Hand-over note, visit to a builder of machining cells

The customer supplies cells to machine shops and wants one robot arm to load lathes, move castings and run light tools. They build it into their own cells and would take about 500 a year. What they need is a floor-standing, six-axis industrial robot arm.

- It carries 10 kg, gripper included, with the centre of gravity 100 mm ahead of the tool flange.
- The wrist centre reaches at least 1.4 m from the turning axis. Stations stand all round the robot, so a dead sector may not exceed one degree.
- The three main axes each make at least 100°/s, the three wrist axes at least 250°/s.
- A taught point repeats within 0.2 mm, whichever side it is approached from.
- The tool flange is ISO 9409-1-40-4-M6, because their grippers exist.
- Their drive cabinet exists too. It gives each motor three-phase 240 V, up to 6 A on the main axes, and 24 V DC for brakes. It wants all joint positions over one RS-422 link.
- The base, plugs included, stays within 850 by 650 mm on a concrete floor that takes anchors. The whole arm weighs at most 450 kg, for their hoist.
- If power fails, every joint must hold. A setter must be able to free one joint at a time.
- Their fitters want to change any motor on site with hand tools, with the robot still bolted down.
- The air carries coolant splash, oil mist and iron dust, at 5 to 40 °C.

Price matters, but this is a middle-class product: they compare it with other robots, not with simple loaders, and they expect years of two-shift work.

On our side, remember what we are: a foundry and gear-cutting works. We hob and harden gears, but we cannot grind tooth flanks. Assembly is by hand at benches, so nothing should need skilled fitting.

# The design

**What the arm has to hold up**

The load is 100 N, 100 mm ahead of the flange. I choose a lower arm of 710 mm and 850 mm from elbow to wrist centre, with the forearm's axis 125 mm above the elbow. With the elbow opened to its limit of 60° from square, the wrist centre is 1,541 mm from the shoulder axis, which meets the turning axis.

I estimate 33 kg for the upper arm, 15 kg for the wrist and 32 kg for the lower arm with its linkage. At full stretch these and the load make about 780 N m about the turning axis. The floor bolts form a triangle whose nearest edge lies 134 mm from that axis, so the weight resists with only about 530 N m. The robot must be anchored, by three M16 studs; their pull at peak torque and what the concrete holds have to be worked out.

**Keeping the elbow's motor off the elbow**

The first choice is where motor 3 sits. A gearbox on the elbow is the simple layout, but one strong enough weighs about 60 kg. With the lower arm level, the shoulder already holds 58 kg at 0.71 m (404 N m) and the arm itself (111 N m), 515 N m together. Another 60 kg adds 418 N m and passes the 790 N m that I can get from a 6 A motor.

So both gearboxes stand at the shoulder, one on each side of the lower arm. The right one swings the arm. The left one turns a crank of 165 mm, and a rod parallel to the lower arm tilts the upper arm. Motor 3 then carries only the moment about the elbow, roughly 270 N m.

The rod pays for this. At 1,700 N m peak and 60° from square it sees 1,700 / (0.165 × cos 60°) = 20.6 kN. Its cast aluminium shank, about 26 by 35 mm, buckles at about 67 kN over 710 mm. At its 5.5 mm tooling holes the peak makes 20,600 / (20.5 × 35) = 29 MPa before the notch is counted; fatigue there is still to be calculated. Each eye holds a full-complement roller bearing that bears 60 kN at rest.

**One gear train, three times**

A 5.5 N m motor at 3,000 rpm needs about 155 to 1. Bought precision reducers would run with less backlash, but they put the dearest part of a middle-priced robot outside our works. Two spur stages would need 12.4 to 1 each, and behind a 17-tooth pinion of module 2 that is a wheel 426 mm across. Three stages, 23:91, 17:87 and 17:130, give 154.8 to 1 with a last wheel of 264 mm. That yields 116°/s and, after losses, 790 N m.

All three main axes use this train, so we cut 1,500 sets a year from one set of hobs. Only the crank's output gear differs, in the screw and pin holes of its shaft. At peak torque the last mesh carries 1,700 / 0.13 = 13.1 kN. That is about 770 MPa at the pinion's root and 360 MPa at rated torque, so the pinions are case-hardened 16MnCr5. The peak comes with every hard acceleration, so root and flank fatigue must be calculated before the life test.

Since we cannot grind flanks, the meshes keep 0.07, 0.07 and 0.08 mm of backlash for the run-out that hardening leaves. The countershaft seats of each casting are bored in one set-up.

**Turning all the way round**

A fixed stop of this size would cost about 10° of the circle. Mine is a pin that tilts 12° either way in the base, so that the stop arm on the stand reaches 179.9° from both sides. Peak torque puts 7.7 kN on the leaning pin, 43 mm above its neck of 22 by 18 mm. That makes about 280 MPa, below the yield of 345 MPa. In a crash the neck bends first, at an estimated 15 kN, and the pin can be renewed from outside the base. Whether it still stops the arm from full speed must be worked out.

**Forearm and wrist**

Motor 4 sits above the forearm tube and turns it through two spur stages, 60 to 1. For axes 5 and 6 I could put the motors at the rear with nested shafts through the tube. Placing them at the wrist, reaching back into the tube, costs only 3.5 kg × 9.81 × 0.61 m = 21 N m at the elbow and leaves the tube free for one cable bundle. Each drives a bevel pair and two spur stages, again 60 to 1.

The load needs 20 N m on axis 5, and on axis 4 when the wrist is bent square. They are rated at 40 and 55 N m. Axis 6 passes through a mitre pair and is rated at 18 N m, of which 10 kg held 100 mm off its axis takes 9.8 N m.

**Materials and processes**

At 500 a year, sand castings with drill jigs suit the large housings and links. Base, gear cases and lids are cast iron. The stand's plate and the crank are ductile iron. Lower arm, upper housing, tube, rod and wrist are aluminium A356, because their weight hangs on the motors. An aluminium seat of 100 mm outgrows its bearing by 0.04 mm between 20 and 60 °C, so the large seats are R6 and take their bearings with the casting warmed. The big covers are vacuum-formed ABS on foam gaskets.

**Cables**

One harness rises through the 54 mm bore of the first output shaft. From the left gearbox a second enters the lower arm through the crank's hollow shaft, and climbs under a sheet cover. A third twists inside the forearm tube and unplugs under the rear cover. Motor wires that cross the open stand run in closed sleeve or conduit. Six resolvers report to one board under the left gearbox's cover, which talks RS-422 to the cabinet. Beside it stand six brake-release buttons.

**Assembly and service**

Each gearbox is closed on the bench. The stand's plate goes on shaft 1, then the right gearbox, the lower arm, the left gearbox with its support flange, the crank, the rod, and last the upper arm and wrist. Picked shims set the taper bearings and bevel meshes, some to 0.02 mm; gauges that let unskilled hands pick them have yet to be designed and tried. The arm's third bearing centres its own flange before the screws are tightened, so nobody aligns the two gearboxes by eye.

Motors 2 and 3 face each other's gearbox across 250 mm. A motor with its pinion is 179 mm long and comes out between them once the resolver shaft is unscrewed, the oil drained and the arm propped.

**Check against the brief**

- Payload: met on rated torque, with 515 of 790 N m on axis 2 and 20 of 40 N m on axis 5.
- Reach: met, 1,541 mm against 1,400.
- Dead sector: met, 0.2° of the 1° allowed.
- Speed: met for each axis alone, at 115 (100 asked), 280 and 300°/s (250 asked). Motor 3 must also follow axis 2, and motor 6 axis 5, so some combined moves are slower.
- Repeatability: missed from alternate sides. Backlash at axis 1 is 0.8 mrad, or 0.6 mm each way at full reach. From the same side I expect 0.1 mm, to be tested. The cabinet must therefore end every move from the same side; the buyer has to say whether theirs can, whether the longer cycle suits, and whether their chucks leave room to swing just over 0.0008 × 1,741 = 1.4 mm past a point and back, measured at the load.
- Flange and cabinet connections: met for the flange, four M6 on a 40 mm circle, and for 240 V and 6 A at rated torque, but the RS-422 link is to be tested. Peak torque draws about 6 × 1,700 / 790 = 13 A; the buyer has to say whether the cabinet gives that briefly, or acceleration must be cut to what 6 A allows.
- Footprint: met, 727 by 584 mm with plugs, within 850 by 650.
- Mass: met. The pieces add up to about 388 kg, and with 12 kg allowed for oil and cables I specify 400 kg, under the 450 kg. It must still be weighed, with the taller base and final stops.
- Holding without power: every motor has a brake. Motor 2's must hold 515 / 154.8 = 3.3 N m, to be tested. The buttons free one brake at a time. On the cabinet's 24 V alone they would free nothing in a power cut, when someone may be pinned by the arm. So a bought back-up unit with a 24 V battery of 1.2 Ah comes with each robot; it stands beside the cabinet, in the line that feeds the buttons alone. A brake takes 0.5 A at most, so even half the charge frees a joint for 0.6 / 0.5 = 1.2 hours: met. The arm has to be slung or propped first, since a freed joint lets it drop.
- Motor change: met for motors 2 to 6, since we sell the spares with their pinions fitted, though the forearm's rear end plate comes off for 4 and the wrist for 5 and 6. Missed for motor 1, which leaves downwards, so the robot must be lifted off its studs. Its seat is 146 mm above the floor, so the base must grow 179 − 146 = 33 mm for the motor to clear it and some 12 mm for handling, 45 mm in all, and get a rear hatch that is open down to the floor. The opened wall's stiffness has to be worked out, and the reach past the motor to its plug and far screws tried.
- Splash, dust, 5 to 40 °C and two-shift life: lip seals and gaskets are in place, but all of this is to be tested.
- Price: not costed. Castings, gears, bought parts and bench hours must be priced before release.

One more weak spot: the buffers of axis 2 stop a slow overrun, not a full-speed one. The controller's limits must do that, and after a hard hit the buffers are renewed and the support flange is centred again. Such limits can fail with someone near, so the stops and buffers themselves must catch the loaded arm at full speed; their size has to be worked out from its energy, and may cost some swing. The model doesn't yet contain this or the taller base with its hatch, and it can't be released before the stops and the base are put right and the buyer has agreed to moves that end from one side and settled the peak current.

design.py (build123d, millimetres) builds the pieces and their assembly, and ends with product, the parts list, where each made piece names the folder of its shop programs. Its other words: bodies: what moves as one, the first standing still; joins: how the copies of a body hold; joints: a tree, each at 0 in the pose drawn; loops: pins that close a linkage; couples: gears, screws, belts and cables; followers: pushed along until they touch; order: each copy with the way it comes from, and how far; show: about six seconds of the product at work; stands: false if it is held, hung or bolted down; mounted: what a wall, door or bench holds; pushed: stays until it is moved on; bends: pressed aside as the other moves; yearly: how many are made in a year; spec: the ratings, loads, sizes and flows of such a product; drives: what moves each axis; tools: tool points with their payload; harnesses: wires and cables with their ends, holds and runs, cut to length. Part 1 of 5:

FILE: design.py
import math
from collections import defaultdict, namedtuple
from functools import cache

from build123d import *


# ---------------------------------------------------------------- axes
SHOULDER_Z, LOWER_ARM, TUBE_Z, FOREARM, FLANGE_X, CRANK_R, ROD_Y = 750, 710, 125, 850, 100, 165, -28
HEADING = -90  # the front foot points to -y
POSE = {1: 170, 2: -13, 3: 31, 4: -30, 5: -25, 6: 0}  # from the calibration pose: lower arm upright, upper arm level
RANGE = {1: (-179.9, 179.9), 2: (-110, 100), 3: (-60, 60), 4: (-200, 200), 5: (-120, 120), 6: (-200, 200)}
SPEED = {1: 115, 2: 115, 3: 115, 4: 280, 5: 300, 6: 300}

# ---------------------------------------------------------------- shop sizes and standard parts
STOCK, DRAFT, POCKET_DRAFT, LEAD_IN, PLAY = 3, 1.5, 2, 0.5, 0.04
SLIM_PRESS, PRESS, TIGHT_PRESS, SOFT_PRESS = 0.018, 0.03, 0.05, 0.08  # interference: ground seats to 10 mm and in the main motors, larger ones, in an H7 bore, in aluminium
JOURNAL_PRESS, SHIM = 0.01, 0.5  # journals are k5
RING_SLIP, END_FLOAT, CLOSE_PLAY = 0.01, 0.2, 0.02  # a countershaft's second bearing floats in an H7 seat; a pilot is g6 in H7
SLOT_PLAY = 0.5  # each way along the slot that takes the second of two dowels
EDGE_BREAK = 0.3  # on the cut edges of sheet that a hand meets
RING_RAMP = 0.6, 20  # lead-in for an O-ring, ISO 3601-2, its edges polished round: depth, angle
FOAM_SHEET, FOAM_GAP, FOAM_WIDTH = 3, 2, 4.5  # self-adhesive closed-cell gaskets under the covers: as cut, and as the covers' posts let them be squeezed
PITCH = {3: 0.5, 4: 0.7, 5: 0.8, 6: 1, 8: 1.25, 10: 1.5, 12: 1.75, 16: 2}
CLEAR = {3: 3.4, 4: 4.5, 5: 5.5, 6: 6.6, 8: 9, 10: 11, 12: 13.5, 16: 17.5}
CAP_HEAD = {3: (5.5, 2.5), 4: (7, 3), 5: (8.5, 4), 6: (10, 5), 8: (13, 6), 10: (16, 8), 12: (18, 10)}  # ISO 4762: head, key
HEX_HEAD = {5: (8, 3.5, 4.7), 8: (13, 5.3, 6.8), 10: (16, 6.4, 8.4), 12: (18, 7.5, 10.8), 16: (24, 10, 14.8)}  # ISO 4017 and 4032: flats, head, nut
KEYS = {3: (3, 1.8), 4: (4, 2.5), 5: (5, 3), 8: (7, 4)}  # DIN 6885 by width: height, depth in the shaft
BEARINGS = {  # bore, outside, width, grams, kind
    "32920": (100, 140, 25, 1150, "taper roller bearing"),
    "61824": (120, 150, 16, 510, "sealed C4 ball bearing"),
    "NJ205": (25, 52, 15, 140, "cylindrical roller bearing"),
    "6202": (15, 35, 11, 45, "C3 ball bearing"),
    "30205": (25, 52, 16.25, 150, "taper roller bearing"),
    "NNF5005": (25, 47, 30, 230, "sealed double-row full-complement cylindrical roller bearing"),  # bears 60 kN at rest, three times the rod's force at peak torque
    "61918": (90, 125, 18, 590, "sealed C4 ball bearing"),
    "61914": (70, 100, 16, 350, "C4 ball bearing"),
    "6000": (10, 26, 8, 19, "C3 ball bearing"),
    "61810": (50, 65, 7, 52, "C4 ball bearing"),
    "3204": (20, 47, 20.6, 160, "double-row ball bearing"),
    "608": (8, 22, 7, 12, "C3 ball bearing"),
    "609": (9, 24, 7, 14, "C3 ball bearing"),
    "3002": (15, 32, 13, 43, "double-row ball bearing"),
}
# Housing fits, each with its mean interference. In aluminium a seat outgrows its ring by 0.04 in 100 from 20 to 60 C:
# the large ones are R6, and take their bearings with the casting warmed to 100 C.
# The countershafts of axes 1 to 3 go in with their bearings on, whose outer rings slide into H7 seats.
RING_FITS = {"32920": ("N6", 0.03), "NJ205": ("H7", -RING_SLIP), "6202": ("H7", -RING_SLIP), "3204": ("N6", 0.02), "3002": ("N6", 0.02), "6000": ("N6", 0.018), "608": ("N6", 0.018),
             "609": ("N6", 0.018), "NNF5005": ("P6", 0.03), "30205": ("P6", 0.035), "61810": ("P6", 0.035), "61914": ("R6", 0.055), "61918": ("R6", 0.07), "61824": ("R6", 0.07)}
BONDED = "6000", "608", "609", "61810"  # no anvil reaches these in axes 4 to 6: their journals slide in over bearing-fit retaining compound, so that no press force goes through the balls
SEATS = {size: (bore + (-CLOSE_PLAY if size in BONDED else JOURNAL_PRESS), d - RING_FITS[size][1], width) for size, (bore, d, width, *_) in BEARINGS.items()}  # journal, housing, width
FLOATING_SEATS = {size: (d + RING_SLIP, width + END_FLOAT) for size, (_, d, width, *_) in BEARINGS.items()}
SEALS = {"Output seal": (120, 140, 12), "Resolver seal": (12, 24, 7), "Elbow seal": (35, 52, 7), "Tube front seal": (100, 130, 12),
         "Tube rear seal": (75, 90, 8), "End plate seal": (42, 55, 7), "Tilt seal": (50, 58, 4), "Disc seal": (25, 35, 7),
         "Main motor seal": (30, 47, 7), "Tube motor seal": (14, 24, 7), "Wrist motor seal": (10, 22, 7)}  # DIN 3760

# ---------------------------------------------------------------- gear stages
# play: the backlash of a mesh, mm on its pitch circle. Hardening leaves each gear 0.03 to 0.1 out of round, which takes up to 0.05 of it at the high spots.
# Axes 1 to 3 lose 0.8 mrad on reversal, 0.6 mm each way at full reach. A point repeats to 0.1 mm when it is approached from the same side, as in a taught cycle.
Stage = namedtuple("Stage", "module pinion wheel play shift", defaults=[0])
MAIN_STAGES = Stage(1, 23, 91, 0.07), Stage(1.5, 17, 87, 0.07), Stage(2, 17, 130, 0.08)  # axes 1 to 3: 154.8 to 1
TUBE_STAGES = Stage(0.8, 14, 98, 0.06, 0.3), Stage(1.25, 14, 120, 0.07, 0.3)  # axis 4: 60 to 1
WRIST_STAGES = Stage(1.5, 15, 45, 0.1), Stage(1.25, 17, 68, 0.07), Stage(1, 17, 85, 0.06)  # axes 5 and 6: 60 to 1, the first a bevel pair
MITRE = Stage(2, 20, 20, 0.02)
PRESSURE_ANGLE = 20


def centres(stage):
    return stage.module * (stage.pinion + stage.wheel) / 2


def polar(r, angle, about=(0, 0)):
    return about[0] + r * math.cos(math.radians(angle)), about[1] + r * math.sin(math.radians(angle))


def ring(r, count, start=0, about=(0, 0)):
    return [polar(r, start + 360 * k / count, about) for k in range(count)]


def both(*spots):
    """The spots and their mirror images across the x axis."""
    return [(x, side * y) for x, y in spots for side in (1, -1)]


def lean(height, angle=DRAFT):
    return height * math.tan(math.radians(angle))


# ---------------------------------------------------------------- gearboxes 1 to 3: z from the case's back to the lid, x to the motor
SLOW_X = centres(MAIN_STAGES[2])
FAST_X = SLOW_X + centres(MAIN_STAGES[1])
MOTOR_X = FAST_X + centres(MAIN_STAGES[0])
PEAR_STEP = 72  # every outline's radius is this much smaller at the motor than at the output
PEAR_ANGLE = math.degrees(math.asin(PEAR_STEP / MOTOR_X))
MOTOR_LEAN = 23  # shoulder gearboxes: the motor's angle from straight down
CASE_Y, CASE_R, CASE_WALL, CHAMBER_R, SPLIT, PAD_Z = 128, 182, 8, 148, 43, -3
CASE_BOSS_Z, CASE_SEAT_Z, LID_SEAT_Z, LID_BOSS_Z, SEAT_LIP, SEAT_LIP_D = -24, 15, 75, 116, 5, 128
LID_FLANGE_Z, RESOLVER_Z = 59, 103
Lid = namedtuple("Lid", "r top crown_r boss_r")
SHOULDER_LID, BASE_LID = Lid(174, 91, 161, 86), Lid(186, 100, 168, 119)
BOLT_INSET = 14
COUNTER_LOW_Z, COUNTER_HIGH_Z = 17, 76  # the countershafts' shoulders
SHOULDER_PLUGS, SHOULDER_DRAIN, BASE_PLUGS = [(0, 112), (108, -30)], polar(54, -MOTOR_LEAN, (MOTOR_X, 0)), [(205, -72)]  # filler and level on UPRIGHT
SHAFT_D, SHAFT_BORE, SHAFT_ENDS, SLEEVE_WIDTH, CIRCLIP = 100, 54, (-31, 121), 14, (97, 104, 2.5)
HUB_PIN, *HUB_SCREWS = ring(39, 12)
HUB_SPIGOT, GEAR_ASIDE = 4, (-12, 0, 2)  # the shaft's depth in its hub; how far the loose output gear gives way to the slow shaft's bearing
OUTPUT_TEETH, SLOW_TEETH, SLOW_WHEEL_TEETH, FAST_TEETH, FAST_WHEEL_TEETH, PINION_TEETH = (23, 51), (22, 52), (54, 68), (52, 70), (26, 38), (24, 40)
SLOW_SEAT, FAST_SEAT = (26, 54, COUNTER_HIGH_Z), (16, COUNTER_LOW_Z, 40)  # diameter, from, to
SLOW_KEY, FAST_KEY = (8, 18), (5, 18)
MOTOR_SCREWS, MOTOR_SPIGOT, MOTOR_FLANGE, PINION_SHANK, TAIL_D = ring(90, 4, 45), 60, 12, (16, -24, 4), 12
PINION_NOSE_Z, TAIL_PILOT, TAIL_THREAD = 52, (10, 10), (8, 12)  # diameter, length
RESOLVER_SCREWS, RESOLVER_FLANGE, RESOLVER_HEIGHT, COUPLING_Z, TAIL_FLAT = ring(32, 3, 60), 4, 34, 41, 5.5
UPRIGHT = Plane.XY.rotated((0, 0, 90 - MOTOR_LEAN))  # y up, x to the motor's side
FLANK = Plane.XY.rotated((0, 0, PEAR_ANGLE))  # x along the pear's straight side that faces the spare corner
EYE_FLANK, EYE_Y, EYE_AT = Plane.XY.rotated((0, 0, -PEAR_ANGLE)), 162, (128, -25)  # the lifting eye stands on the other side
FOOT_HALF, FOOT_Z, FOOT_SCREW_Z, FOOT_SCREWS = 150, 317, 340, (-105, -65, -25, 25, 65, 105)
FOOT_PINS, GUIDE_PIN = (-132, 132), (10, 60, 6)  # two pins put each output axis within 0.1 of axis 2; diameter, length, puller thread
EAR_X, EAR_Z, EAR_SEAT = 45, 440, 22
FLANGE_SCREW_R, FLANGE_MIDDLE = 98, 90 - sum(RANGE[2]) / 2
FLANGE_SCREWS = [polar(FLANGE_SCREW_R, FLANGE_MIDDLE + a) for a in (45, 180, 0, -45, 90, -90, 115, -115)]  # they leave room for the stops
SYNC_AT, SYNC_Z, SYNC_PLATE, SYNC_SCREWS = (0, -138), -20, (32, 26, 3), [(-9, -4), (9, -4)]  # on UPRIGHT: the mark for the zero of axis 2
WINDOW, WINDOW_D = (125, -210), 36  # on FLANK; a grommet closes it
BOARD_AT, BOARD_SIZE, BOARD_Z, BOARD_HOLES = (138, -280), (104, 80), 22, both((-47, 35), (47, 35))  # on FLANK
BUTTONS_AT, BUTTON_PITCH, BUTTON_BOARD_SIZE, BUTTON_BOARD_Z = (150, -208), 15, (120, 40), 82  # on FLANK
BUTTON_BOARD_HOLES, BOARD_THICK = [(-54, 0), (54, 0)], 1.6
BUTTON_SPOTS = [((k - 2.5) * BUTTON_PITCH, 0) for k in range(6)]
COVER_R, COVER_WALL, COVER_RIM_Z, COVER_SKIRT_Z, COVER_LOW_Z, COVER_TOP_Z, COVER_TOP_R, COVER_CROWN = 183, 3, SPLIT + FOAM_GAP, 66, 107, 160, 149, 2400
COVER_CAP = 62, 46, 203  # foot radius, top radius, top
COVER_HIGH_SCREWS, COVER_LOW_SCREWS, COVER_POSTS = [(-90, 86), (144, -97)], [(-183, -228), (-3, -342)], (45, 60)  # on UPRIGHT
LID_POST_Z, CASE_POST_Z = 94, 24
STRIP_WIDTH, STRIP_THICK = 20, 3
CAP_R, CAP_FLANGE_R, CAP_HEIGHT, CAP_FLANGE, CAP_SCREWS = 47, 59, 100, 8, ring(53.5, 3, 60)

# ---------------------------------------------------------------- base: x to the front foot
DECK_Z, EAVE_Z, SKIRT_Z, LUG_Z, BASE_R, DECK_R, BASE_WALL = 192, 166, 10, 92, 292, 192, 8
FLOOR_BOLTS = [(303, 0), *both((-212, 255))]
FLOOR_STUD, FRONT_LUG, NICHE_R = (16, 120), (60, 62), 22  # the front nut's niche takes a 24 mm socket, 33 to 38 across
LASHING_HOLES = both((-154, 250))
RECESS_X, RECESS_R, REAR_LUG_R = -55, 250, 36
SHELF_X, SHELF_ANGLE, SHELF_HALF, LEDGE_Z, LEDGE_X = -232, 35, 219, 50, -398
SOCKET_AT, SOCKET_TOE, SOCKET_PLATE, SOCKET_WINDOW = (-312, 163, 100), 10, (140, 54, 4), (82, 35)
SOCKET_PLATE_SCREWS, SOCKET_SCREWS = both((-64, 20), (64, 20)), both((-51.5, 16), (51.5, 16))  # size 16B bulkhead housing: screws 103 x 32, cut-out 82 x 35
STOP_PIN_X, STOP_PIVOT_Z, STOP_PIN, STOP_PIN_TOP, STOP_PIN_TAIL, STOP_TILT = 226, 180, (22, 18), 314, 44, 12
STOP_PIVOT, STOP_PIN_HUB, STOP_PIN_NECK, STOP_TAIL_HALF, STOP_POCKET_X = (14, 70, 8), 40, 66, 15, 35  # pivot: diameter, length, puller thread
STOP_KEEPER = [(STOP_PIN_X + 24, 0)]  # a set screw under the boot keeps the pivot in

# ---------------------------------------------------------------- intermediate plate
PLATE_R, PLATE_RIM_R, PLATE_Z, PLATE_RIM_Z, PLATE_DRUM_Z, PLATE_TOP, WELL_R, WELL_Z = 170, 160, 275, 285, 368, 392, 58, 298
STOP_ARM_X, STOP_ARM_Z, STOP_ARM_TIP, STOP_ARM_SIZE, STOP_ARM_SCREW = -164, 301, -228, (76, 25, 16, 22), 26  # size: foot width, height, foot, finger

# ---------------------------------------------------------------- lower arm: origin on axis 2, z along it, x forward
CHEEK_R, CHEEK_HALF, FORK_HALF, DRUM_R, NECK_HALF, ARM_WALL = 122, 82, 60, 98, 56, 8
PANEL_TOP, PANEL_HALF, PANEL_BACK, PANEL_KNEE, ARM_BACK = 626, 65, -72, 487, -43
FRONT_TOP, CHANNEL_TOP, ELBOW_EAR_R, ELBOW_GAP = (88, 492), (56, 492), 42, 27
HUB_Y = CASE_Y + SHAFT_ENDS[0]
CLAMP_Y, CLAMP_THICK, SUPPORT_Y, SUPPORT_FLOAT, ELBOW_SEAT_Y = -79, 6, 68, 1, 32
FLANGE_R, FLANGE_FACE_Y, STOP_R, LUG_HALF, LUG_BUFFER = 110, 104, 104, 14, (30, 15, 28)
STOP_BLOCK, STOP_HEIGHT, STOP_TURN, STOP_DOWEL, STOP_SCREWS = (88, 116), 16, 45, [(98, 0)], both((98, 19))  # x outward from axis 2
KEY_HOLES, KEY_HOLE_D = [polar(FLANGE_SCREW_R, a) for a in (127, 262)], 18  # in the left cheek: as the arm swings they pass over every flange screw
ARM_COVER_THICK, ARM_COVER_WRAP, ARM_COVER_SCREWS = 1.5, 90, (150, 400)  # along the front
FRONT_BUFFER_AT, NAME_PLATE_AT = 455, 255
# A degree past the ends of axis 3 the housing's tail meets the rear buffer and the rod's lower eye the eye buffer, so that no stop bends the rod.
REAR_BUFFER, REAR_BUFFER_Z, REAR_BUFFER_X, BUFFER_FLOOR = (100, 70, 14), 555, -33, 4
REAR_BUFFER_SCREWS, EYE_BUFFER, EYE_BUFFER_AT, RECESS_Z = [(-22, 0), (22, 0)], (35, 44, 16.5), 64, (100, 178)
ARM_PADS = [(18, 450, 56, 70), (18, 340, 56, 120), (12, 232, 68, 64)]  # on the back: y, z, width, height
GUARD_HALF, GUARD_RIBS, GUARD_PITCH, GUARD_WALL = 38, 11, 15, 2.5
GUARD_RAKE = 4  # its open ends lean in, so that the mould's halves shut on a slope there
CRANK_FACE_Y, CRANK_WEB_Y, CRANK_EYE_Y, CRANK_EYE_R = 38, 57, -6, 29
CRANK_SPIGOT, CRANK_SPIGOT_D, CRANK_BORE, CRANK_THREAD = 7, SHAFT_BORE - 0.15, 46, 31  # the spigot centres it in the hollow shaft
ROD_WIDTH, ROD_DEPTH, ROD_EYE_R, ROD_EYE_WIDTH, ROD_NECK = 35, 26, 31, 40, 64
CRANK_PIN_SEAT, ROD_PIN_SHANK, ROD_PIN_PILOT, ROD_PIN_THREAD = 30, 30, (20, 14), (16, 18)  # the last two: diameter, length
ROD_TOOLING_HOLES = [(80, 0), (LOWER_ARM - 80, 0)]  # the rod is screwed down by them while its eyes are bored

# ---------------------------------------------------------------- upper arm: origin on the elbow, x along the tube
HOUSING_HALF, HOUSING_TOP, HOUSING_BOTTOM, HOUSING_BACK, HOUSING_NOSE, HOUSING_WALL = 75, 255, -35, -168, 290, 7
HUMP_DRAFT, HUMP_RAKE, TAIL_TOP = 3, 18, 35
HUMP_X, TAIL_X, BULGE_R, BULGE_X, EAR_HALF, EAR_R, EAR_FRONT = 196, -200, 101, -88, 89, 52, 124
SIDE_HOLES, TAIL_HOLES, STOP_PAD_X, STOP_PAD, SYNC_HOLE_X = [(85, 98), (24, 56)], [(-125, 46)], 273, (28, 30, 6), 312
GEAR_WALL = (-128, -100)
IDLER_AT = polar(centres(TUBE_STAGES[1]), 75)  # y, and z above the tube's axis
MOTOR4_WAY = 175
MOTOR4_AT = polar(centres(TUBE_STAGES[0]), MOTOR4_WAY, IDLER_AT)
MOTOR4_TAPS, MOTOR4_SPIGOT, IDLER_HOLES = ring(25, 4, 65), 30, ring(26, 3)
MOTOR4_SCREWS = [(x, -y) for x, y in MOTOR4_TAPS[1:]]  # three that a key reaches with the gears in place, one of them through the idler wheel
GASKET_SHEET, GASKET_THICK = 1.2, 1  # as cut, and squeezed
END_PLATE_THICK, REAR_COVER_X, TOP_COVER_RISE, UPPER_WALL = 12, -214, 15, 3
END_SCREWS = [*[polar(90, a) for a in (28, 152, -12, 192, 228)], (-30, -80), (30, -80), (-62, 98), (-40, 121), (59, 119)]
END_PINS = [polar(90, a) for a in (8, 172)]
REAR_COVER_SCREWS, CABLE_BORE_AT, CABLE_BORE_D = [polar(86, a) for a in (46, 134, -41, 221)], (58, -73), 18
OIL_PLUGS, DRAINS = [(35, 108), (-34, -62)], [(110, 0)]
TOP_COVER_SCREWS = (-106, 186)
TUBE_END, TUBE_COLLAR, TUBE_FRONT, TUBE_D, TUBE_BORE, TUBE_FLATS = -146, 294, 635, (150, 130), 44, 40
TUBE_GEAR_TEETH, IDLER_TEETH, IDLER_WHEEL_TEETH, IDLER_SEAT, IDLER_KEY = (-164, -146), (-166, -144), (-141, -131), (12, -142, -128), (4, 10)
REAR_TRACK, FRONT_TRACK = (71, -111.5, -98), (94, 276, TUBE_COLLAR - 2)  # seats of the wear sleeves: diameter, from, to
SLIM_SHANK, SLIM_FLAT, TUBE_SET_SCREW_X = 8, 3.4, -119  # the pinions of motors 4 to 6 slide on over retaining compound, and a set screw bears on a flat
TUBE_GEAR_PIN, *TUBE_GEAR_SCREWS = ring(28.5, 9)

# ---------------------------------------------------------------- wrist: origin at its centre
WRIST_BACK, WRIST_HALF, WRIST_HEIGHT, WRIST_NOSE_R, SLOT_HALF, THROAT_X = TUBE_FRONT - FOREARM, 66, 66, 56, 34, -48
WRIST_FLOOR_Y, BEVEL_FLOOR_Y, SIDE_COVER_THICK, WRIST_MOTOR_Y, WRIST_MOTOR_X, WRIST_SPIGOT = 45, 10, 9, 29, -156, 30
MIDDLE_X = -centres(WRIST_STAGES[2])
CROSS_X = MIDDLE_X - centres(WRIST_STAGES[1])
SIDE_SCREWS = both(polar(50.5, 25), polar(50.5, 75), (-60, 52), (-130, 52), (-200, 54))
SIDE_PINS, SIDE_PLUG = [(-28, 50.5), (-170, -52)], (-130, 0)
WRIST_SCREWS, WRIST_PIN, WRIST_SCREW_SEAT = both((-22, 49), (22, 49)), (0, 52), -132  # y, z
WRIST_FILLER, WRIST_FILLER_Z = (-148, 37), 61
WRIST_MOTOR_SCREWS = both((0, 32))
FINAL_TEETH, MIDDLE_TEETH, MIDDLE_WHEEL_TEETH, CROSS_TEETH = (47, 57), (46.5, 58), (58, 65), (57, 65)
MIDDLE_SEAT, BEVEL_SEAT, MITRE_SEAT, WRIST_KEY, MITRE_KEY = (12, 58, WRIST_HALF), (10, BEVEL_FLOOR_Y + SHIM, 20), (14, 15, 29.5), (3, 6), (5, 12)
TILT_HALF, TILT_SPIGOT, TILT_RECESS_Y, TILT_NOSE_X, NUT_THREAD = 32, 45, 29, 70, (50, 1.5, 56)  # thread: diameter, pitch, from
TILT_PIN, *TILT_SCREWS = ring(13, 6, 180)
TRUNNION_SHANK, TRUNNION_COLLAR, MITRE_FACE, MITRE_HUB, MITRE_WASHER = 44, 54, 10, 26, (5.3, 20, 1.5)
MITRE_BACK = MITRE_SEAT[2] + SHIM  # each mitre gear bears on its bearing through a picked shim
MITRE_TOE = (1 - MITRE_FACE * math.sqrt(2) / (MITRE.module * MITRE.wheel)) * MITRE.module * (MITRE.wheel / 2 + 1.8 / math.sqrt(2))  # the small end, from the cones' apex
MITRE_SHAFT_END = math.ceil(MITRE_TOE)  # short of it, so that the end screw clamps the gear
ROLL_FLANGE, ROLL_PINS = (31, 46, 52), ring(11.5, 3)  # diameter, from, to
TOOL_RIM, TOOL_RECESS, TOOL_CIRCLE = 50, 25, 40  # ISO 9409-1-40-4-M6

# ---------------------------------------------------------------- what holds the harnesses
MAIN_BUNDLE, ARM_BUNDLE, WRIST_BUNDLE, CLIP_BAND, CLIP_WIDTH, CLIP_TAB = 14, 10, 8, 2, 13, 2


def clip_eye(d):
    """Where a P-clip holds its bundle: (y, z) from the screw's seat."""
    return d / 2 + CLIP_BAND + 6, d / 2 + CLIP_BAND


Bracket = namedtuple("Bracket", "thick width foot leg screw screws clip")  # the foot lies along x, the leg stands along z
CABLE_BRACKET = Bracket(4, 24, 122, 58, 6, [(88, 0), (110, 0)], (0, 46))
WRIST_BRACKET = Bracket(2, 36, 22, 112, 4, both((14, 12)), (clip_eye(WRIST_BUNDLE)[0], 102))
BASE_BRACKET_AT, PLATE_BRACKET_AT = both(clip_eye(MAIN_BUNDLE)[::-1])
BASE_BRACKET_Z, WRIST_BRACKET_Z, GROMMET_AT, GROMMET_D, CAP_OUTLET_Z = 112, 2, (-190, 176), 10, 24
LID_CLIP, ARM_CLIPS, ELBOW_CLIP, END_CLIPS = (8, -128), [(14, 200), (14, 400), (14, 580)], (-40, 17, 44), {"end plate": (42, -32, 90), "cable unit": (-48, 20, 60)}  # the last two: y, z, turn
ELBOW_CLIP_TURN, LID_CLIP_POST, END_CLIP_POST, MOTOR4_HOLE, BASE_CLIP, BASE_CLIP_POST = -30, 16, 16, (-78, 46), (-104, clip_eye(MAIN_BUNDLE)[0]), 60
MOTOR_CONDUIT, WINDOW_CONDUIT, LEAD_BUNDLE, LEAD_CLIP = (8, 11.4), (12, 16.6), 11, (0, -82)  # conduits: bore, outside; the clip holds the lead under motor 2
EARTH_AT, EARTH_COLLAR, LOCK_WASHER, RING_LUG = (-88, 66), 6, 0.6, 1


# ================================================================ sketches and features
LOW = (Align.CENTER, Align.CENTER, Align.MIN)
CENTRE = [(0, 0)]


def level(z, plane=Plane.XY):
    return plane.offset(z)


def across(y):
    """A plane square to y whose own axes are x and z; heights on it run toward -y."""
    return Plane.XZ.offset(-y)


def station(x, z=0):
    """A plane square to x whose own axes are y and z."""
    return Plane((x, 0, z), x_dir=(0, 1, 0), z_dir=(1, 0, 0))


def hull(*discs):
    """The outline of a belt round discs (x, y, r), given counter-clockwise."""
    normals = []
    for (x0, y0, r0), (x1, y1, r1) in zip(discs, discs[1:] + discs[:1]):
        normals.append(math.degrees(math.atan2(y1 - y0, x1 - x0) - math.acos((r0 - r1) / math.hypot(x1 - x0, y1 - y0))))
    edges = []
    for k, disc in enumerate(discs):
        start, end, following = normals[k - 1], normals[k], discs[(k + 1) % len(discs)]
        if disc[2]:
            edges.append(Edge.make_three_point_arc(*(polar(disc[2], a, disc) for a in (start, start + (end - start) % 360 / 2, end))))
        edges.append(Edge.make_line(polar(disc[2], end, disc), polar(following[2], end, following)))
    return Face(Wire(edges))


def outline(*corners):
    """A polygon; a corner (x, y, r) is rounded."""
    turn = sum(a[0] * b[1] - a[1] * b[0] for a, b in zip(corners, corners[1:] + corners[:1]))
    with BuildSketch() as sketch:
        Polygon(*[c[:2] for c in corners[::1 if turn > 0 else -1]], align=None)
        for corner in corners:
            if corner[2:]:
                fillet(sketch.vertices().sort_by_distance((*corner[:2], 0))[0], corner[2])
    return sketch.face()


def oblong(width, height, r=0, at=(0, 0)):
    return hull(*[(at[0] + sx * (width / 2 - r), at[1] + sy * (height / 2 - r), r) for sx, sy in ((1, 1), (-1, 1), (-1, -1), (1, -1))])


def disc(r, at=(0, 0)):
    return Face(Wire.make_circle(r, Plane((*at, 0))))


def merged(*faces):
    with BuildSketch() as sketch:
        for face in faces:
            add(face)
    return sketch.face()


def pear(r):
    return hull((0, 0, r), (MOTOR_X, 0, r - PEAR_STEP))


def egg(r):
    return hull((0, 0, r), (*polar(MOTOR_X, -2 * MOTOR_LEAN), r - PEAR_STEP), (MOTOR_X, 0, r - PEAR_STEP))


def pad(face, start, end, plane=Plane.XY, draft=0, mode=Mode.ADD):
    """Extrudes a sketch between two heights on a plane; with draft it narrows toward the end."""
    return extrude(level(start, plane) * face, end - start, dir=plane.z_dir, mode=mode) if not draft else drafted(face, start, end, plane, draft, mode)


def drafted(face, start, end, plane, draft, mode):
    solid = Solid.extrude_taper(face, (0, 0, abs(end - start)), draft)
    return add(level(start, plane) * (solid if end > start else solid.mirror(Plane.XY)), mode=mode)


def tiers(*layers, plane=Plane.XY, mode=Mode.ADD):
    """A ruled loft through (sketch, height) layers."""
    return loft([level(z, plane) * face for face, z in layers], ruled=True, mode=mode)


def boss(spots, r, start, end, plane=Plane.XY, draft=5, mode=Mode.ADD):
    """Round bosses, r at their end and wider toward their start."""
    foot = level(start, plane)
    with Locations(*[Plane(foot.from_local_coords(s), x_dir=plane.x_dir, z_dir=plane.z_dir * (end - start)) for s in spots]):
        if draft:
            Cone(r + lean(abs(end - start), draft), r, abs(end - start), align=LOW, mode=mode)
        else:
            Cylinder(r, abs(end - start), align=LOW, mode=mode)


def section(profile):
    """(radius, z) points of a turned profile given as (diameter, z) corners; a third number chamfers the corner, and a fourth is that chamfer's angle to the axis."""
    corners = [Vector(c[0] / 2, c[1]) for c in profile]
    points = []
    for k, corner in enumerate(corners):
        beside = (corners[k - 1], corners[(k + 1) % len(corners)])
        legs = [(p - corner).normalized() * profile[k][2] for p in beside] if profile[k][2:] else [Vector()]
        slope = lean(1, profile[k][3]) if profile[k][3:] else 1
        points += [corner + Vector(leg.X, leg.Y / slope) for leg in legs]
    return [(p.X, p.Y) for p in points]


def turned(profile, plane=Plane.XY, mode=Mode.ADD):
    half = plane * (Plane.XZ * outline(*section(profile)))
    return revolve(half, Axis(plane.origin, plane.z_dir), mode=mode)


def edges_at(part, z, axis=Axis.Z):
    """The edges that lie wholly at one height."""
    height = lambda p: p.dot(axis.direction)
    return [e for e in part.edges() if all(abs(height(e @ t) - z) < 0.01 for t in (0, 0.3, 0.7, 1))]


# A machined feature. The tool comes from the plane's upper side (side = 1) or from its lower side (side = -1).
Cut = namedtuple("Cut", "kind name plane side spots d depth sketch pitch", defaults=[None, None])


def faced(name, plane, side, sketch, rise=STOCK + 2):
    return Cut("face", name, plane.offset(side * rise), side, CENTRE, 0, rise, sketch)


def pocket(name, plane, side, sketch, depth):
    return Cut("pocket", name, plane, side, CENTRE, 0, depth, sketch)


def spotted(name, plane, side, spots, d, rise=STOCK + 2):
    return Cut("bore", name, plane.offset(side * rise), side, spots, d, rise)


def bored(name, plane, side, spots, d, depth):
    return Cut("bore", name, plane, side, spots, d, depth)


def seat(name, plane, side, spots, d, depth):
    """A finish-bored seat with a lead-in."""
    return Cut("seat", name, plane, side, spots, d, depth)


def drilled(name, plane, side, spots, d, depth):
    return Cut("drill", name, plane, side, spots, d, depth)


def sunk(name, plane, side, spots, d, depth):
    """A hole opened out with a larger drill, whose point shapes the floor."""
    return Cut("sink", name, plane, side, spots, d, depth)


def reamed(name, plane, side, spots, d, depth):
    return Cut("ream", name, plane, side, spots, d, depth)


def dowelled(plane, side, spots, d, depth):
    """Seats for two dowels: a reamed hole places the piece, and a slot that points at the hole keeps it from turning."""
    hole, spot = spots
    angle = math.degrees(math.atan2(spot[1] - hole[1], spot[0] - hole[0]))
    ends = [polar(end * SLOT_PLAY, angle, spot) for end in (1, -1)]
    return [reamed("dowel", plane, side, [hole], d, depth), Cut("slot", "dowel slot", plane, side, ends, d, depth, hull(*[(*end, d / 2) for end in ends]))]


def tapped(name, plane, side, spots, d, depth, pitch=None):
    return Cut("tap", name, plane, side, spots, d, depth, None, pitch or PITCH[d])


def pilot(cut):
    """Diameter and depth of the hole that is drilled before a tap or a reamer."""
    if cut.kind == "tap":
        return round(cut.d - cut.pitch + 0.01, 1), cut.depth + 2 * cut.pitch
    return round(cut.d - 0.2, 1), cut.depth + 1


def cutter(cut):
    """What one feature takes away, at each of its spots."""
    if cut.sketch:
        return [Solid.extrude(cut.plane * cut.sketch, cut.plane.z_dir * -cut.side * cut.depth)]
    wall = [(cut.d + 2 * LEAD_IN, 0), (cut.d, -LEAD_IN)] if cut.kind == "seat" else [(cut.d, 0)]
    wall.append((cut.d, -cut.depth))
    if cut.kind in ("tap", "ream"):
        d, depth = pilot(cut)
        wall += [(d, -cut.depth), (d, -depth)]
    hole = Solid.revolve(Plane.XZ * outline(*section([(0, 0), *wall, (0, wall[-1][1] - 0.3 * cut.d * (cut.kind == "sink"))])), 360, Axis.Z)
    return [Plane(cut.plane.from_local_coords(spot), x_dir=cut.plane.x_dir, z_dir=cut.plane.z_dir * cut.side) * hole for spot in cut.spots]


def machine(cuts):
    """Cuts the listed features from the part in hand: faces, then bores, then holes."""
    for kinds in (("face", "pocket"), ("seat", "bore", "slot"), ("drill", "ream", "tap"), ("sink",)):
        if tools := [tool for cut in cuts if cut.kind in kinds for tool in cutter(cut)]:
            add(tools, mode=Mode.SUBTRACT)


Teeth = namedtuple("Teeth", "module count shift thinning start end")


def pinion_teeth(stage, span):
    return Teeth(stage.module, stage.pinion, stage.shift, stage.play / 2, *span)


def wheel_teeth(stage, span):
    return Teeth(stage.module, stage.wheel, -stage.shift, stage.play / 2, *span)


def tip_d(teeth):
    return teeth.module * (teeth.count + 2 + 2 * teeth.shift)


def gap_half_angle(module, count, shift, thinning, r):
    """Half the angle of the gap between two involute teeth, at radius r."""
    alpha = math.radians(PRESSURE_ANGLE)
    local = math.acos(min(module * count / 2 * math.cos(alpha) / r, 1))
    tooth = (math.pi / 2 + 2 * shift * math.tan(alpha) - thinning / module) / count + math.tan(alpha) - alpha - math.tan(local) + local
    return math.degrees(math.pi / count - tooth)


def hob(teeth):
    """Cuts involute teeth round z, with a tooth on +x."""
    m, count, shift = teeth[:3]
    root, top = m * (count / 2 - 1.25 + shift), tip_d(teeth) / 2 - 0.01
    foot = max(root, m * count / 2 * math.cos(math.radians(PRESSURE_ANGLE)))
    radii, pitch, edges = (root, foot, 0.55 * foot + 0.45 * top, top), 360 / count, []
    flank = lambda gap, side: [polar(r, (gap + 0.5) * pitch + side * gap_half_angle(m, count, shift, teeth.thinning, r)) for r in radii]
    for gap in range(count):
        falling, rising = flank(gap, -1), flank(gap, 1)
        edges += [Edge.make_three_point_arc(*falling[:0:-1]), *[Edge.make_line(a, b) for a, b in ((falling[1], falling[0]), (falling[0], rising[0]), rising[:2]) if a != b],
                  Edge.make_three_point_arc(*rising[1:]), Edge.make_three_point_arc(rising[3], polar(top, (gap + 1) * pitch), flank(gap + 1, -1)[3])]
    pad(Face(Wire.make_circle(top + 1), [Wire(edges)]), teeth.start, teeth.end, mode=Mode.SUBTRACT)


def keyseat(seat_size, key):
    """A DIN 6885 seat on +x, in the middle of a wheel's seat (diameter, from, to)."""
    (d, start, end), (width, length) = seat_size, key
    ends = [(0, (start + end) / 2 + side * (length - width) / 2, width / 2) for side in (1, -1)]
    return pocket("key seat", station(d / 2), 1, hull(*ends), KEYS[width][1])


def keyway_top(d, width):
    return d / 2 + KEYS[width][0] - KEYS[width][1] + 0.2


def keyway(d, width, start, end):
    top = keyway_top(d, width)
    pad(oblong(top, width, at=(top / 2, 0)), start, end, mode=Mode.SUBTRACT)


# A piece off the lathe: its profile, and the teeth, milled features and keyway (bore, width) that follow.
Round = namedtuple("Round", "profile teeth cuts keyway", defaults=[None, (), None])


def round_part(piece):
    with BuildPart() as part:
        turned(piece.profile)
        machine(piece.cuts)
        if piece.keyway:
            heights = [corner[1] for corner in piece.profile]
            keyway(*piece.keyway, min(heights), max(heights))
        if piece.teeth:
            hob(piece.teeth)
    return part.part


def stepped(start, *steps, bore=0):
    """The profile of a shaft from z = start through steps (diameter, to), with a lead-in at both ends."""
    points, z = [], start
    for d, end in steps:
        points += [(d, z), (d, end)]
        z = end
    points[0], points[-1] = (*points[0], LEAD_IN), (*points[-1], LEAD_IN)
    lead = (LEAD_IN,) if bore else ()
    return [(bore, start, *lead), *points, (bore, z, *lead)]


def wheel(teeth, seat_size, hub_d, key):
    """A keyed wheel whose hub is as long as its seat, and narrower than the bore of the outer ring beside it."""
    d, start, end = seat_size
    steps = [(hub_d, teeth.start)] * (teeth.start > start) + [(tip_d(teeth), teeth.end), (hub_d, end)]
    return Round(stepped(start, *steps, bore=d), teeth, keyway=(d, key[0]))


# ================================================================ gearboxes 1 to 3
def rim_bolts(lid):
    r = lid.r - BOLT_INSET
    first, last = polar(r, 90 - PEAR_ANGLE), polar(r - PEAR_STEP, 90 - PEAR_ANGLE, (MOTOR_X, 0))
    straight = [(first[0] + (last[0] - first[0]) * k / 3, first[1] + (last[1] - first[1]) * k / 3) for k in range(4)]
    return both(*[polar(r, a) for a in (165, 135, 105)], *straight, polar(r - PEAR_STEP, 20, (MOTOR_X, 0)))


def holding_spots(lid):
    """The rim holes by which a case or lid is screwed down while its split face is milled."""
    return [rim_bolts(lid)[k] for k in (2, 3, 8, 9, 14, 15)]


def lid_pins(lid):
    return [(BOLT_INSET - lid.r, 0), (MOTOR_X + lid.r - PEAR_STEP - BOLT_INSET, 0)]


def gear_chamber(plane):
    """The lower half of a gear chamber with its bosses, in the base as in a shoulder case."""
    tiers((pear(CHAMBER_R - 6), CASE_WALL), (pear(CHAMBER_R - 1.5), CASE_WALL + 4), (pear(CHAMBER_R), SPLIT + STOCK), plane=plane, mode=Mode.SUBTRACT)
    boss(CENTRE, 80, 4, CASE_SEAT_Z + SEAT_LIP, plane, 20)
    boss(CENTRE, 79, 4, CASE_BOSS_Z - STOCK, plane)
    pad(hull((SLOW_X, 0, 42), (FAST_X, 0, 27)), 4, COUNTER_LOW_Z + STOCK, plane, 8)
    boss([(SLOW_X, 0)], 36, 4, -12, plane)
    boss([(MOTOR_X + x, y) for x, y in MOTOR_SCREWS], 11, 4, 24, plane)
    boss([(MOTOR_X + x, y) for x, y in MOTOR_SCREWS], 13, 8, PAD_Z - STOCK, plane)
    boss([(MOTOR_X, 0)], 82, 4, PAD_Z - STOCK, plane)
    boss(CENTRE, SEAT_LIP_D / 2 - 5, CASE_SEAT_Z + SEAT_LIP, CASE_BOSS_Z - STOCK, plane, POCKET_DRAFT, Mode.SUBTRACT)


def chamber_cuts(plane, lid):
    split, floor, back, nose = (level(z, plane) for z in (SPLIT, COUNTER_LOW_Z, PAD_Z, CASE_BOSS_Z))
    return [
        faced("bearing bosses", floor, 1, hull((SLOW_X, 0, 48), (FAST_X, 0, 33))),
        seat("slow shaft bearing", floor, 1, [(SLOW_X, 0)], *SEATS["NJ205"][1:]),
        bored("slow shaft relief", floor.offset(-BEARINGS["NJ205"][2]), 1, [(SLOW_X, 0)], 44, 1),
        seat("fast shaft bearing", floor, 1, [(FAST_X, 0)], *SEATS["6202"][1:]),
        bored("fast shaft relief", floor.offset(-BEARINGS["6202"][2]), 1, [(FAST_X, 0)], 29, 1),
        reamed("lid dowels", split, 1, lid_pins(lid), 8, 12),
        faced("output boss", nose, -1, disc(84)),
        seat("output bearing", nose, -1, CENTRE, SEATS["32920"][1], CASE_SEAT_Z - CASE_BOSS_Z),
        bored("bearing lip", level(CASE_SEAT_Z, plane), -1, CENTRE, SEAT_LIP_D, SEAT_LIP + 1),
        faced("motor pad", back, -1, oblong(176, 176, 36, (MOTOR_X, 0))),
        seat("motor spigot", back, -1, [(MOTOR_X, 0)], MOTOR_SPIGOT, 22),
        tapped("motor screws", back, -1, [(MOTOR_X + x, y) for x, y in MOTOR_SCREWS], 8, 16),
    ]


def shifted(origin, spots):
    return [(origin[0] + x, origin[1] + y) for x, y in spots]


def case_flange_screws():
    return [(-x, z) for x, z in FLANGE_SCREWS]


def eye_plane():
    return Plane(EYE_FLANK.location * across(EYE_Y).location)


@cache
def gear_case_casting():
    top, foot_y = SPLIT + STOCK, FOOT_Z - SHOULDER_Z
    with BuildPart() as corner:
        tiers((egg(CASE_R - 18), CASE_WALL), (egg(CASE_R - 11), CASE_WALL + 7), (egg(CASE_R - 9), top))
        tiers((pear(178), CASE_WALL), (pear(175), top), mode=Mode.SUBTRACT)
    with BuildPart() as eye:
        pad(oblong(100, 14, at=(EYE_AT[0], EYE_Y)), 2, -50, EYE_FLANK, POCKET_DRAFT)
        pad(hull((102, 2, 0), (*EYE_AT, 21), (171, 2, 0)), -10, 10, eye_plane(), mode=Mode.INTERSECT)
    with BuildPart() as part:
        tiers((egg(CASE_R - lean(top)), 0), (egg(CASE_R), top))
        fillet(edges_at(part, 0), 12)
        pad(oblong(2 * FOOT_HALF, 72, 5, (0, foot_y + 36)), top, PAD_Z - STOCK, UPRIGHT, DRAFT)
        add(corner.part, mode=Mode.SUBTRACT)
        boss(CENTRE, FLANGE_R - 1, 4, PAD_Z - STOCK)
        boss([(FLANGE_R, 0)], 24, 4, PAD_Z - STOCK)
        gear_chamber(Plane.XY)
        add(eye.part)
        boss(case_flange_screws(), 10, 4, 24, UPRIGHT)
        boss([(SLOW_X, 0)], 25, -10, CASE_BOSS_Z - STOCK, draft=3)
        boss([(-EAR_X, EAR_Z - SHOULDER_Z)], 17, 4, PAD_Z - STOCK, UPRIGHT)
        boss([(-EAR_X, EAR_Z - SHOULDER_Z)], 14, 4, EAR_SEAT + STOCK, UPRIGHT)
        boss(COVER_LOW_SCREWS, 8, 4, CASE_POST_Z + STOCK, UPRIGHT)
        boss(shifted(BOARD_AT, BOARD_HOLES) + shifted(BUTTONS_AT, BUTTON_BOARD_HOLES), 5, 4, BOARD_Z + STOCK, FLANK)
        for x, low, high in ((-80, -279, -258), (-100, -279, -258), (-122, -346, -160), (-142, -340, -135), (-162, -328, -115), (-182, -305, -175)):
            pad(hull((x, low, 5.5), (x, high, 5.5)), 1, -5, UPRIGHT, 20)  # cooling ribs
        pad(oblong(SYNC_PLATE[0] + 2, SYNC_PLATE[1] + 2, 5, SYNC_AT), 1, SYNC_Z - STOCK, UPRIGHT, POCKET_DRAFT)
        pad(oblong(46, 36, 4, (-89, -305)), 1, -6, UPRIGHT, 10)  # pad for the gearbox's number
    return part.part

def gear_case_cuts():
    foot_y, ear = FOOT_SCREW_Z - SHOULDER_Z, [(-EAR_X, EAR_Z - SHOULDER_Z)]
    back, boards = level(PAD_Z, UPRIGHT), shifted(BOARD_AT, BOARD_HOLES) + shifted(BUTTONS_AT, BUTTON_BOARD_HOLES)
    return [
        faced("split face", level(SPLIT, UPRIGHT), 1, oblong(540, 720, 60, (0, -120))),
        *chamber_cuts(Plane.XY, SHOULDER_LID),
        drilled("rim bolts", level(SPLIT + STOCK), 1, rim_bolts(SHOULDER_LID), CLEAR[8], 53),
        sunk("holding screws", level(SPLIT + STOCK), 1, holding_spots(SHOULDER_LID), 16, 8),
        drilled("foot screws", level(SPLIT, UPRIGHT), 1, [(x, foot_y) for x in FOOT_SCREWS], CLEAR[12], 50),
        sunk("holding screws", level(SPLIT + STOCK, UPRIGHT), 1, [(x, foot_y) for x in FOOT_SCREWS], 16, 8),
        reamed("guide pin", level(SPLIT, UPRIGHT), 1, [(x, foot_y) for x in FOOT_PINS], 10, 50),
        spotted("ear screw seat", level(EAR_SEAT, UPRIGHT), 1, ear, 32),
        drilled("ear screw", level(EAR_SEAT, UPRIGHT), 1, ear, CLEAR[12], 29),
        spotted("post seats", level(CASE_POST_Z, UPRIGHT), 1, COVER_LOW_SCREWS, 20),
        tapped("cover posts", level(CASE_POST_Z, UPRIGHT), 1, COVER_LOW_SCREWS, 5, 11),
        spotted("board seats", level(BOARD_Z, FLANK), 1, boards, 12),
        tapped("board screws", level(BOARD_Z, FLANK), 1, boards, 4, 10),
        faced("foot", back, -1, oblong(2 * FOOT_HALF + 40, 84, 26, (0, foot_y + 8))),
        spotted("ear pad", back, -1, ear, 40),
        spotted("sync plate seat", level(SYNC_Z, UPRIGHT), -1, [SYNC_AT], 44),
        tapped("sync plate screws", level(SYNC_Z, UPRIGHT), -1, shifted(SYNC_AT, SYNC_SCREWS), 4, 8),
        seat("cable window", FLANK, -1, [WINDOW], WINDOW_D, CASE_WALL + 1),
        faced("flange pad", back, -1, Face(disc(FLANGE_R + 1).outer_wire(), [disc(83).outer_wire()]), 30),
        faced("flange pilot", back, -1, Face(disc(104).outer_wire(), [disc(78).outer_wire()]), 30),
        bored("bolt heads", level(PAD_Z - STOCK), -1, rim_bolts(SHOULDER_LID), 16, 15),
        tapped("flange screws", back, -1, case_flange_screws(), 10, 17.5),
        drilled("lifting eye", eye_plane().offset(-8), -1, [EYE_AT], 24, 16),
    ]


@cache
def make_gear_case():
    with BuildPart() as part:
        add(gear_case_casting())
        machine(gear_case_cuts())
    return part.part


@cache
def make_sync_plate():
    """Its notch faces the ridge of the lower arm's lug when the arm stands upright."""
    width, height, thick = SYNC_PLATE
    with BuildPart() as part:
        pad(oblong(width, height, 3), 0, thick)
        pad(outline((-3, height / 2), (0, height / 2 - 3, 0.5), (3, height / 2)), 0, thick, mode=Mode.SUBTRACT)
        with Locations(*SYNC_SCREWS):
            Hole(CLEAR[4] / 2)
    return part.part


def oil_plugs(lid):
    """Filler and level plug of a shoulder gearbox. Gearbox 1 is filled, dipped and sucked dry through one hole, with a free way down to its floor."""
    return BASE_PLUGS if lid is BASE_LID else [tuple(UPRIGHT.from_local_coords(spot))[:2] for spot in SHOULDER_PLUGS]


@cache
def lid_casting(lid):
    rim, ceiling = SPLIT - STOCK, lid.top - CASE_WALL
    with BuildPart() as part:
        tiers((pear(lid.r - 4), LID_FLANGE_Z), (pear(lid.crown_r), lid.top))
        fillet(edges_at(part, lid.top), 7)
        for x, y in rim_bolts(lid):  # a niche for each nut
            way = math.degrees(math.atan2(y, x if x < 0 else x - MOTOR_X)) if not 0 < x < MOTOR_X + 40 else math.copysign(90 - PEAR_ANGLE, y)
            niche = lambda r: hull((x, y, r), (*polar(30, way, (x, y)), r + 2))
            tiers((niche(12), LID_FLANGE_Z + 2), (niche(13.5), lid.top + 1), mode=Mode.SUBTRACT)
        tiers((pear(lid.r), rim), (pear(lid.r - 0.6), LID_FLANGE_Z))
        tiers((pear(lid.r - 28), rim), (pear(lid.r - 35), ceiling - 20), (pear(lid.r - 36), ceiling - 5), (pear(lid.r - 41), ceiling), mode=Mode.SUBTRACT)
        boss(CENTRE, 79, ceiling + 2, LID_SEAT_Z - SEAT_LIP)
        boss(CENTRE, lid.boss_r - 4, ceiling + 2, LID_BOSS_Z + STOCK, draft=8)
        pad(hull((SLOW_X, 0, 42), (FAST_X, 0, 28)), ceiling + 2, COUNTER_HIGH_Z - STOCK, draft=5)
        boss([(MOTOR_X, 0)], 45 if lid is SHOULDER_LID else CAP_FLANGE_R + 1, ceiling + 2, RESOLVER_Z + STOCK)
        boss([(SLOW_X, 0)], 43 if lid is SHOULDER_LID else 36, ceiling + 2, RESOLVER_Z + 2)
        boss(oil_plugs(lid), 10, ceiling + 2, lid.top + 2 * STOCK)
        if lid is SHOULDER_LID:
            boss([SHOULDER_DRAIN], 11, ceiling + 2, RESOLVER_Z + STOCK)
            boss([(FAST_X, 0)], 24, ceiling + 2, lid.top + 4)
            for spots, plane in ((COVER_HIGH_SCREWS, UPRIGHT), ([LID_CLIP], FLANK)):
                boss(spots, 8, ceiling + 2, LID_POST_Z + STOCK, plane)
                boss(spots, 8, ceiling + 2, ceiling - 8, plane)
        else:
            boss([(MOTOR_X, 0)], CAP_FLANGE_R + 1, ceiling + 2, ceiling - 7)
        boss(CENTRE, SEAT_LIP_D / 2 - 5, LID_SEAT_Z - SEAT_LIP, LID_BOSS_Z + STOCK, draft=POCKET_DRAFT, mode=Mode.SUBTRACT)
    return part.part


def lid_cuts(lid):
    ceiling, top, motor = level(COUNTER_HIGH_Z), level(RESOLVER_Z), [(MOTOR_X, 0)]
    cuts = [
        faced("split face", level(SPLIT), -1, pear(lid.r + 22)),
        faced("bearing bosses", ceiling, -1, hull((SLOW_X, 0, 48), (FAST_X, 0, 33))),
        seat("slow shaft bearing", ceiling, -1, [(SLOW_X, 0)], *FLOATING_SEATS["NJ205"]),
        bored("slow shaft relief", ceiling.offset(BEARINGS["NJ205"][2]), -1, [(SLOW_X, 0)], 44, 1),
        seat("fast shaft bearing", ceiling, -1, [(FAST_X, 0)], *FLOATING_SEATS["6202"]),
        bored("fast shaft relief", ceiling.offset(BEARINGS["6202"][2]), -1, [(FAST_X, 0)], 29, 1),
        *dowelled(level(SPLIT), -1, lid_pins(lid), 8, 10),
        faced("output boss", level(LID_BOSS_Z), 1, disc(lid.boss_r + 6)),
        seat("output bearing", level(LID_BOSS_Z), 1, CENTRE, SEATS["32920"][1], LID_BOSS_Z - LID_SEAT_Z),
        bored("bearing lip", level(LID_SEAT_Z), 1, CENTRE, SEAT_LIP_D, SEAT_LIP + 1),
        faced("resolver pad", top, 1, disc(68, motor[0])),
        seat("resolver spigot and seal", top, 1, motor, SEALS["Resolver seal"][1], 11),
        drilled("pinion tail", top, 1, motor, 16, 22),
        tapped("resolver screws", top, 1, [(MOTOR_X + x, y) for x, y in RESOLVER_SCREWS], 4, 10),
        spotted("plug seats", level(lid.top + STOCK), 1, oil_plugs(lid), 24),
        tapped("oil plugs", level(lid.top + STOCK), 1, oil_plugs(lid), 10, 14, 1),
        spotted("nut seats", level(LID_FLANGE_Z), 1, rim_bolts(lid), 23, 3),
        drilled("rim bolts", level(SPLIT - STOCK), -1, rim_bolts(lid), CLEAR[8], 22),
        sunk("holding screws", level(SPLIT - STOCK), -1, holding_spots(lid), 16, 8),
    ]
    if lid is BASE_LID:
        return cuts + [tapped("cap screws", top, 1, [(MOTOR_X + x, y) for x, y in CAP_SCREWS], 4, 10)]
    cuts.append(tapped("drain plug", top, 1, [SHOULDER_DRAIN], 10, 23, 1))
    for name, spots, plane in (("cover post", COVER_HIGH_SCREWS, UPRIGHT), ("cable clip", [LID_CLIP], FLANK)):
        cuts += [spotted(name + " seats", level(LID_POST_Z, plane), 1, spots, 20), tapped(name + "s", level(LID_POST_Z, plane), 1, spots, 5, 11)]
    return cuts


@cache
def make_shoulder_lid():
    with BuildPart() as part:
        add(lid_casting(SHOULDER_LID))
        machine(lid_cuts(SHOULDER_LID))
    return part.part


@cache
def make_base_lid():
    with BuildPart() as part:
        add(lid_casting(BASE_LID))
        machine(lid_cuts(BASE_LID))
    return part.part


def output_gear():
    """The final gear, in one with its hollow shaft; either end takes a hub. Ramps lead each sleeve's O-ring onto the shaft, and out of the circlip's groove again."""
    teeth, (low, high), (groove_d, _, thick) = wheel_teeth(MAIN_STAGES[2], OUTPUT_TEETH), SHAFT_ENDS, CIRCLIP
    journal, _, width = SEATS["32920"]
    first, second = CASE_SEAT_Z - width - SLEEVE_WIDTH, LID_SEAT_Z + width + SLEEVE_WIDTH
    profile = [(SHAFT_BORE, low, 2), (journal, low, *RING_RAMP), (journal, first - thick), (groove_d, first - thick), (groove_d, first + 0.15), (journal, first + 0.15, *RING_RAMP),
               (journal, teeth.start), (112, teeth.start), (128, 31), (222, 31), (230, teeth.start), (tip_d(teeth), teeth.start),
               (tip_d(teeth), teeth.end), (230, teeth.end), (222, 43), (128, 43), (112, teeth.end), (journal, teeth.end),
               (journal, second - 0.15, *RING_RAMP), (groove_d, second - 0.15), (groove_d, second + thick), (journal, second + thick), (journal, high, *RING_RAMP), (SHAFT_BORE, high, 2)]
    cuts = [cut for z, side in ((high, 1), (low, -1)) for cut in
            (tapped("hub screws", level(z), side, HUB_SCREWS, 12, 24), drilled("roll pin", level(z), side, [HUB_PIN], 10, 14))]
    return Round(profile, teeth, cuts)


def crank_gear():
    """The final gear of axis 3, from the same forging: the crank's screws pass right through its shaft."""
    gear, (low, high) = output_gear(), SHAFT_ENDS
    halves = [drilled("crank screws", level(z), side, HUB_SCREWS, CLEAR[10], (high - low) / 2 + 1) for z, side in ((high, 1), (low, -1))]
    return gear._replace(cuts=[*halves, gear.cuts[-1]])


def slow_shaft():
    teeth, (d, start, end), (journal, _, width) = pinion_teeth(MAIN_STAGES[2], SLOW_TEETH), SLOW_SEAT, SEATS["NJ205"]
    profile = stepped(COUNTER_LOW_Z - width, (journal, COUNTER_LOW_Z), (28.5, teeth.start), (tip_d(teeth), teeth.end), (28.5, start), (d + PRESS, end), (journal, end + width))
    return Round(profile, teeth, [keyseat(SLOW_SEAT, SLOW_KEY)])


def fast_shaft():
    teeth, (d, start, end), (journal, _, width) = pinion_teeth(MAIN_STAGES[1], FAST_TEETH), FAST_SEAT, SEATS["6202"]
    profile = stepped(start - width, (journal, start), (d + PRESS, end), (21, teeth.start), (tip_d(teeth), teeth.end), (20, COUNTER_HIGH_Z), (journal, COUNTER_HIGH_Z + width))
    return Round(profile, teeth, [keyseat(FAST_SEAT, FAST_KEY)])


def slow_wheel():
    return wheel(wheel_teeth(MAIN_STAGES[1], SLOW_WHEEL_TEETH), SLOW_SEAT, 42, SLOW_KEY)


def fast_wheel():
    return wheel(wheel_teeth(MAIN_STAGES[0], FAST_WHEEL_TEETH), FAST_SEAT, 28, FAST_KEY)


def main_pinion():
    """Shrunk cold into the motor's shaft; the two leave the gearbox within 60 mm."""
    teeth, (d, start, end), nose = pinion_teeth(MAIN_STAGES[0], PINION_TEETH), PINION_SHANK, level(PINION_NOSE_Z)
    profile = stepped(start, (d + SLIM_PRESS, end), (20, teeth.start), (tip_d(teeth), teeth.end), (18, PINION_NOSE_Z))
    return Round(profile, teeth, [seat("pilot", nose, 1, CENTRE, *TAIL_PILOT), tapped("resolver shaft", nose.offset(-TAIL_PILOT[1]), 1, CENTRE, TAIL_THREAD[0], TAIL_THREAD[1] + 2)])


TAIL_END = PINION_NOSE_Z - TAIL_PILOT[1] - TAIL_THREAD[1]


def resolver_shaft():
    """Screwed into the pinion through the lid, and turned by its flat; it comes out before the motor does."""
    coupling, neck = RESOLVER_Z + COUPLING_Z, PINION_NOSE_Z - TAIL_PILOT[1] + 0.5
    profile = stepped(TAIL_END, (TAIL_THREAD[0], neck - 3.5), (6.2, neck), (TAIL_PILOT[0] - CLOSE_PLAY, PINION_NOSE_Z), (TAIL_D, coupling + 7))
    return Round(profile, cuts=[faced("set screw flat", station(TAIL_FLAT), 1, oblong(24, 10, 4, (0, coupling)), 1)])


def seal_sleeve():
    """Preloads a taper bearing through a picked shim and carries the lip of the output seal; an O-ring seals its bore."""
    d = SEALS["Output seal"][0]
    return Round([(SHAFT_D + PLAY, SHIM, LEAD_IN), (112, SHIM), (112, 1.5), (d, 1.5, LEAD_IN), (d, SLEEVE_WIDTH, 1), (SHAFT_D + PLAY, SLEEVE_WIDTH, LEAD_IN),
                  (SHAFT_D + PLAY, 8.5), (103.2, 8.5), (103.2, 5.5), (SHAFT_D + PLAY, 5.5)])


@cache
def make_output_gear():
    return round_part(output_gear())


@cache
def make_slow_shaft():
    return round_part(slow_shaft())


@cache
def make_fast_shaft():
    return round_part(fast_shaft())


@cache
def make_slow_wheel():
    return round_part(slow_wheel())


@cache
def make_fast_wheel():
    return round_part(fast_wheel())


@cache
def make_main_pinion():
    return round_part(main_pinion())


@cache
def make_crank_gear():
    return round_part(crank_gear())


@cache
def make_resolver_shaft():
    return round_part(resolver_shaft())


@cache
def make_seal_sleeve():
    return round_part(seal_sleeve())


@cache
def shoulder_cover_form(inset):
    """The cover's outside (inset 0) or inside: an egg-shaped hood, stepped down beside the gears, with a cap over the resolver."""
    foot_r, cap_r, cap_z = COVER_CAP
    with BuildPart() as step:
        pad(oblong(700, 300, at=(130, -250)), COVER_LOW_Z - inset, COVER_TOP_Z + 10, FLANK)
        ridge = lambda grow: hull((-8, 26, 206 + grow), (284, -52, 128 + grow), (140, 150, 300 + grow))
        tiers((ridge(-0.7 * inset), COVER_LOW_Z - inset), (ridge(-26 - 1.1 * inset), COVER_TOP_Z + 10), plane=FLANK, mode=Mode.SUBTRACT)
        fillet([e for e in edges_at(step, COVER_LOW_Z - inset) if e in step.edges(Select.LAST) and FLANK.to_local_coords(e @ 0.5).Y < -101], 4 + inset)
    with BuildPart() as part:
        tiers((egg(COVER_R - inset), COVER_RIM_Z), (egg(COVER_R - 1 - inset), COVER_SKIRT_Z), (egg(COVER_TOP_R - inset), COVER_TOP_Z + 1))
        with Locations((MOTOR_X / 2, 0, COVER_TOP_Z - COVER_CROWN)):
            Sphere(COVER_CROWN - inset, rotation=(0, 90, 0), mode=Mode.INTERSECT)
        fillet(part.faces().filter_by(GeomType.SPHERE).edges(), 16 - inset)
        add(step.part, mode=Mode.SUBTRACT)
        fillet(part.edges(Select.NEW), 6 - inset)
        turned([(0, 140), (2 * (foot_r + 4 - inset), 140), (2 * (cap_r - 0.7 * inset), cap_z - inset), (0, cap_z - inset)], Plane((MOTOR_X, 0, 0)))
        fillet(edges_at(part, cap_z - inset), 8 - inset)
        for spot, length in zip(COVER_HIGH_SCREWS, COVER_POSTS):
            seat_z = LID_POST_Z + length + COVER_WALL - inset
            boss([spot], 7 + 0.3 * inset, seat_z + 7, seat_z, UPRIGHT, 55, Mode.SUBTRACT)
    return part.part


def button_slot(grow=0):
    return hull(*[(BUTTONS_AT[0] + x, BUTTONS_AT[1], 6 + grow) for x, _ in (BUTTON_SPOTS[0], BUTTON_SPOTS[-1])])


def shoulder_cover_cuts():
    return [pocket("button slot", level(COVER_LOW_Z + 1, FLANK), 1, button_slot(), 6),
            drilled("upper screws", level(COVER_TOP_Z, UPRIGHT), 1, COVER_HIGH_SCREWS, 6, 23),
            drilled("lower screws", level(COVER_LOW_Z + 1, UPRIGHT), 1, COVER_LOW_SCREWS, 6, 6)]
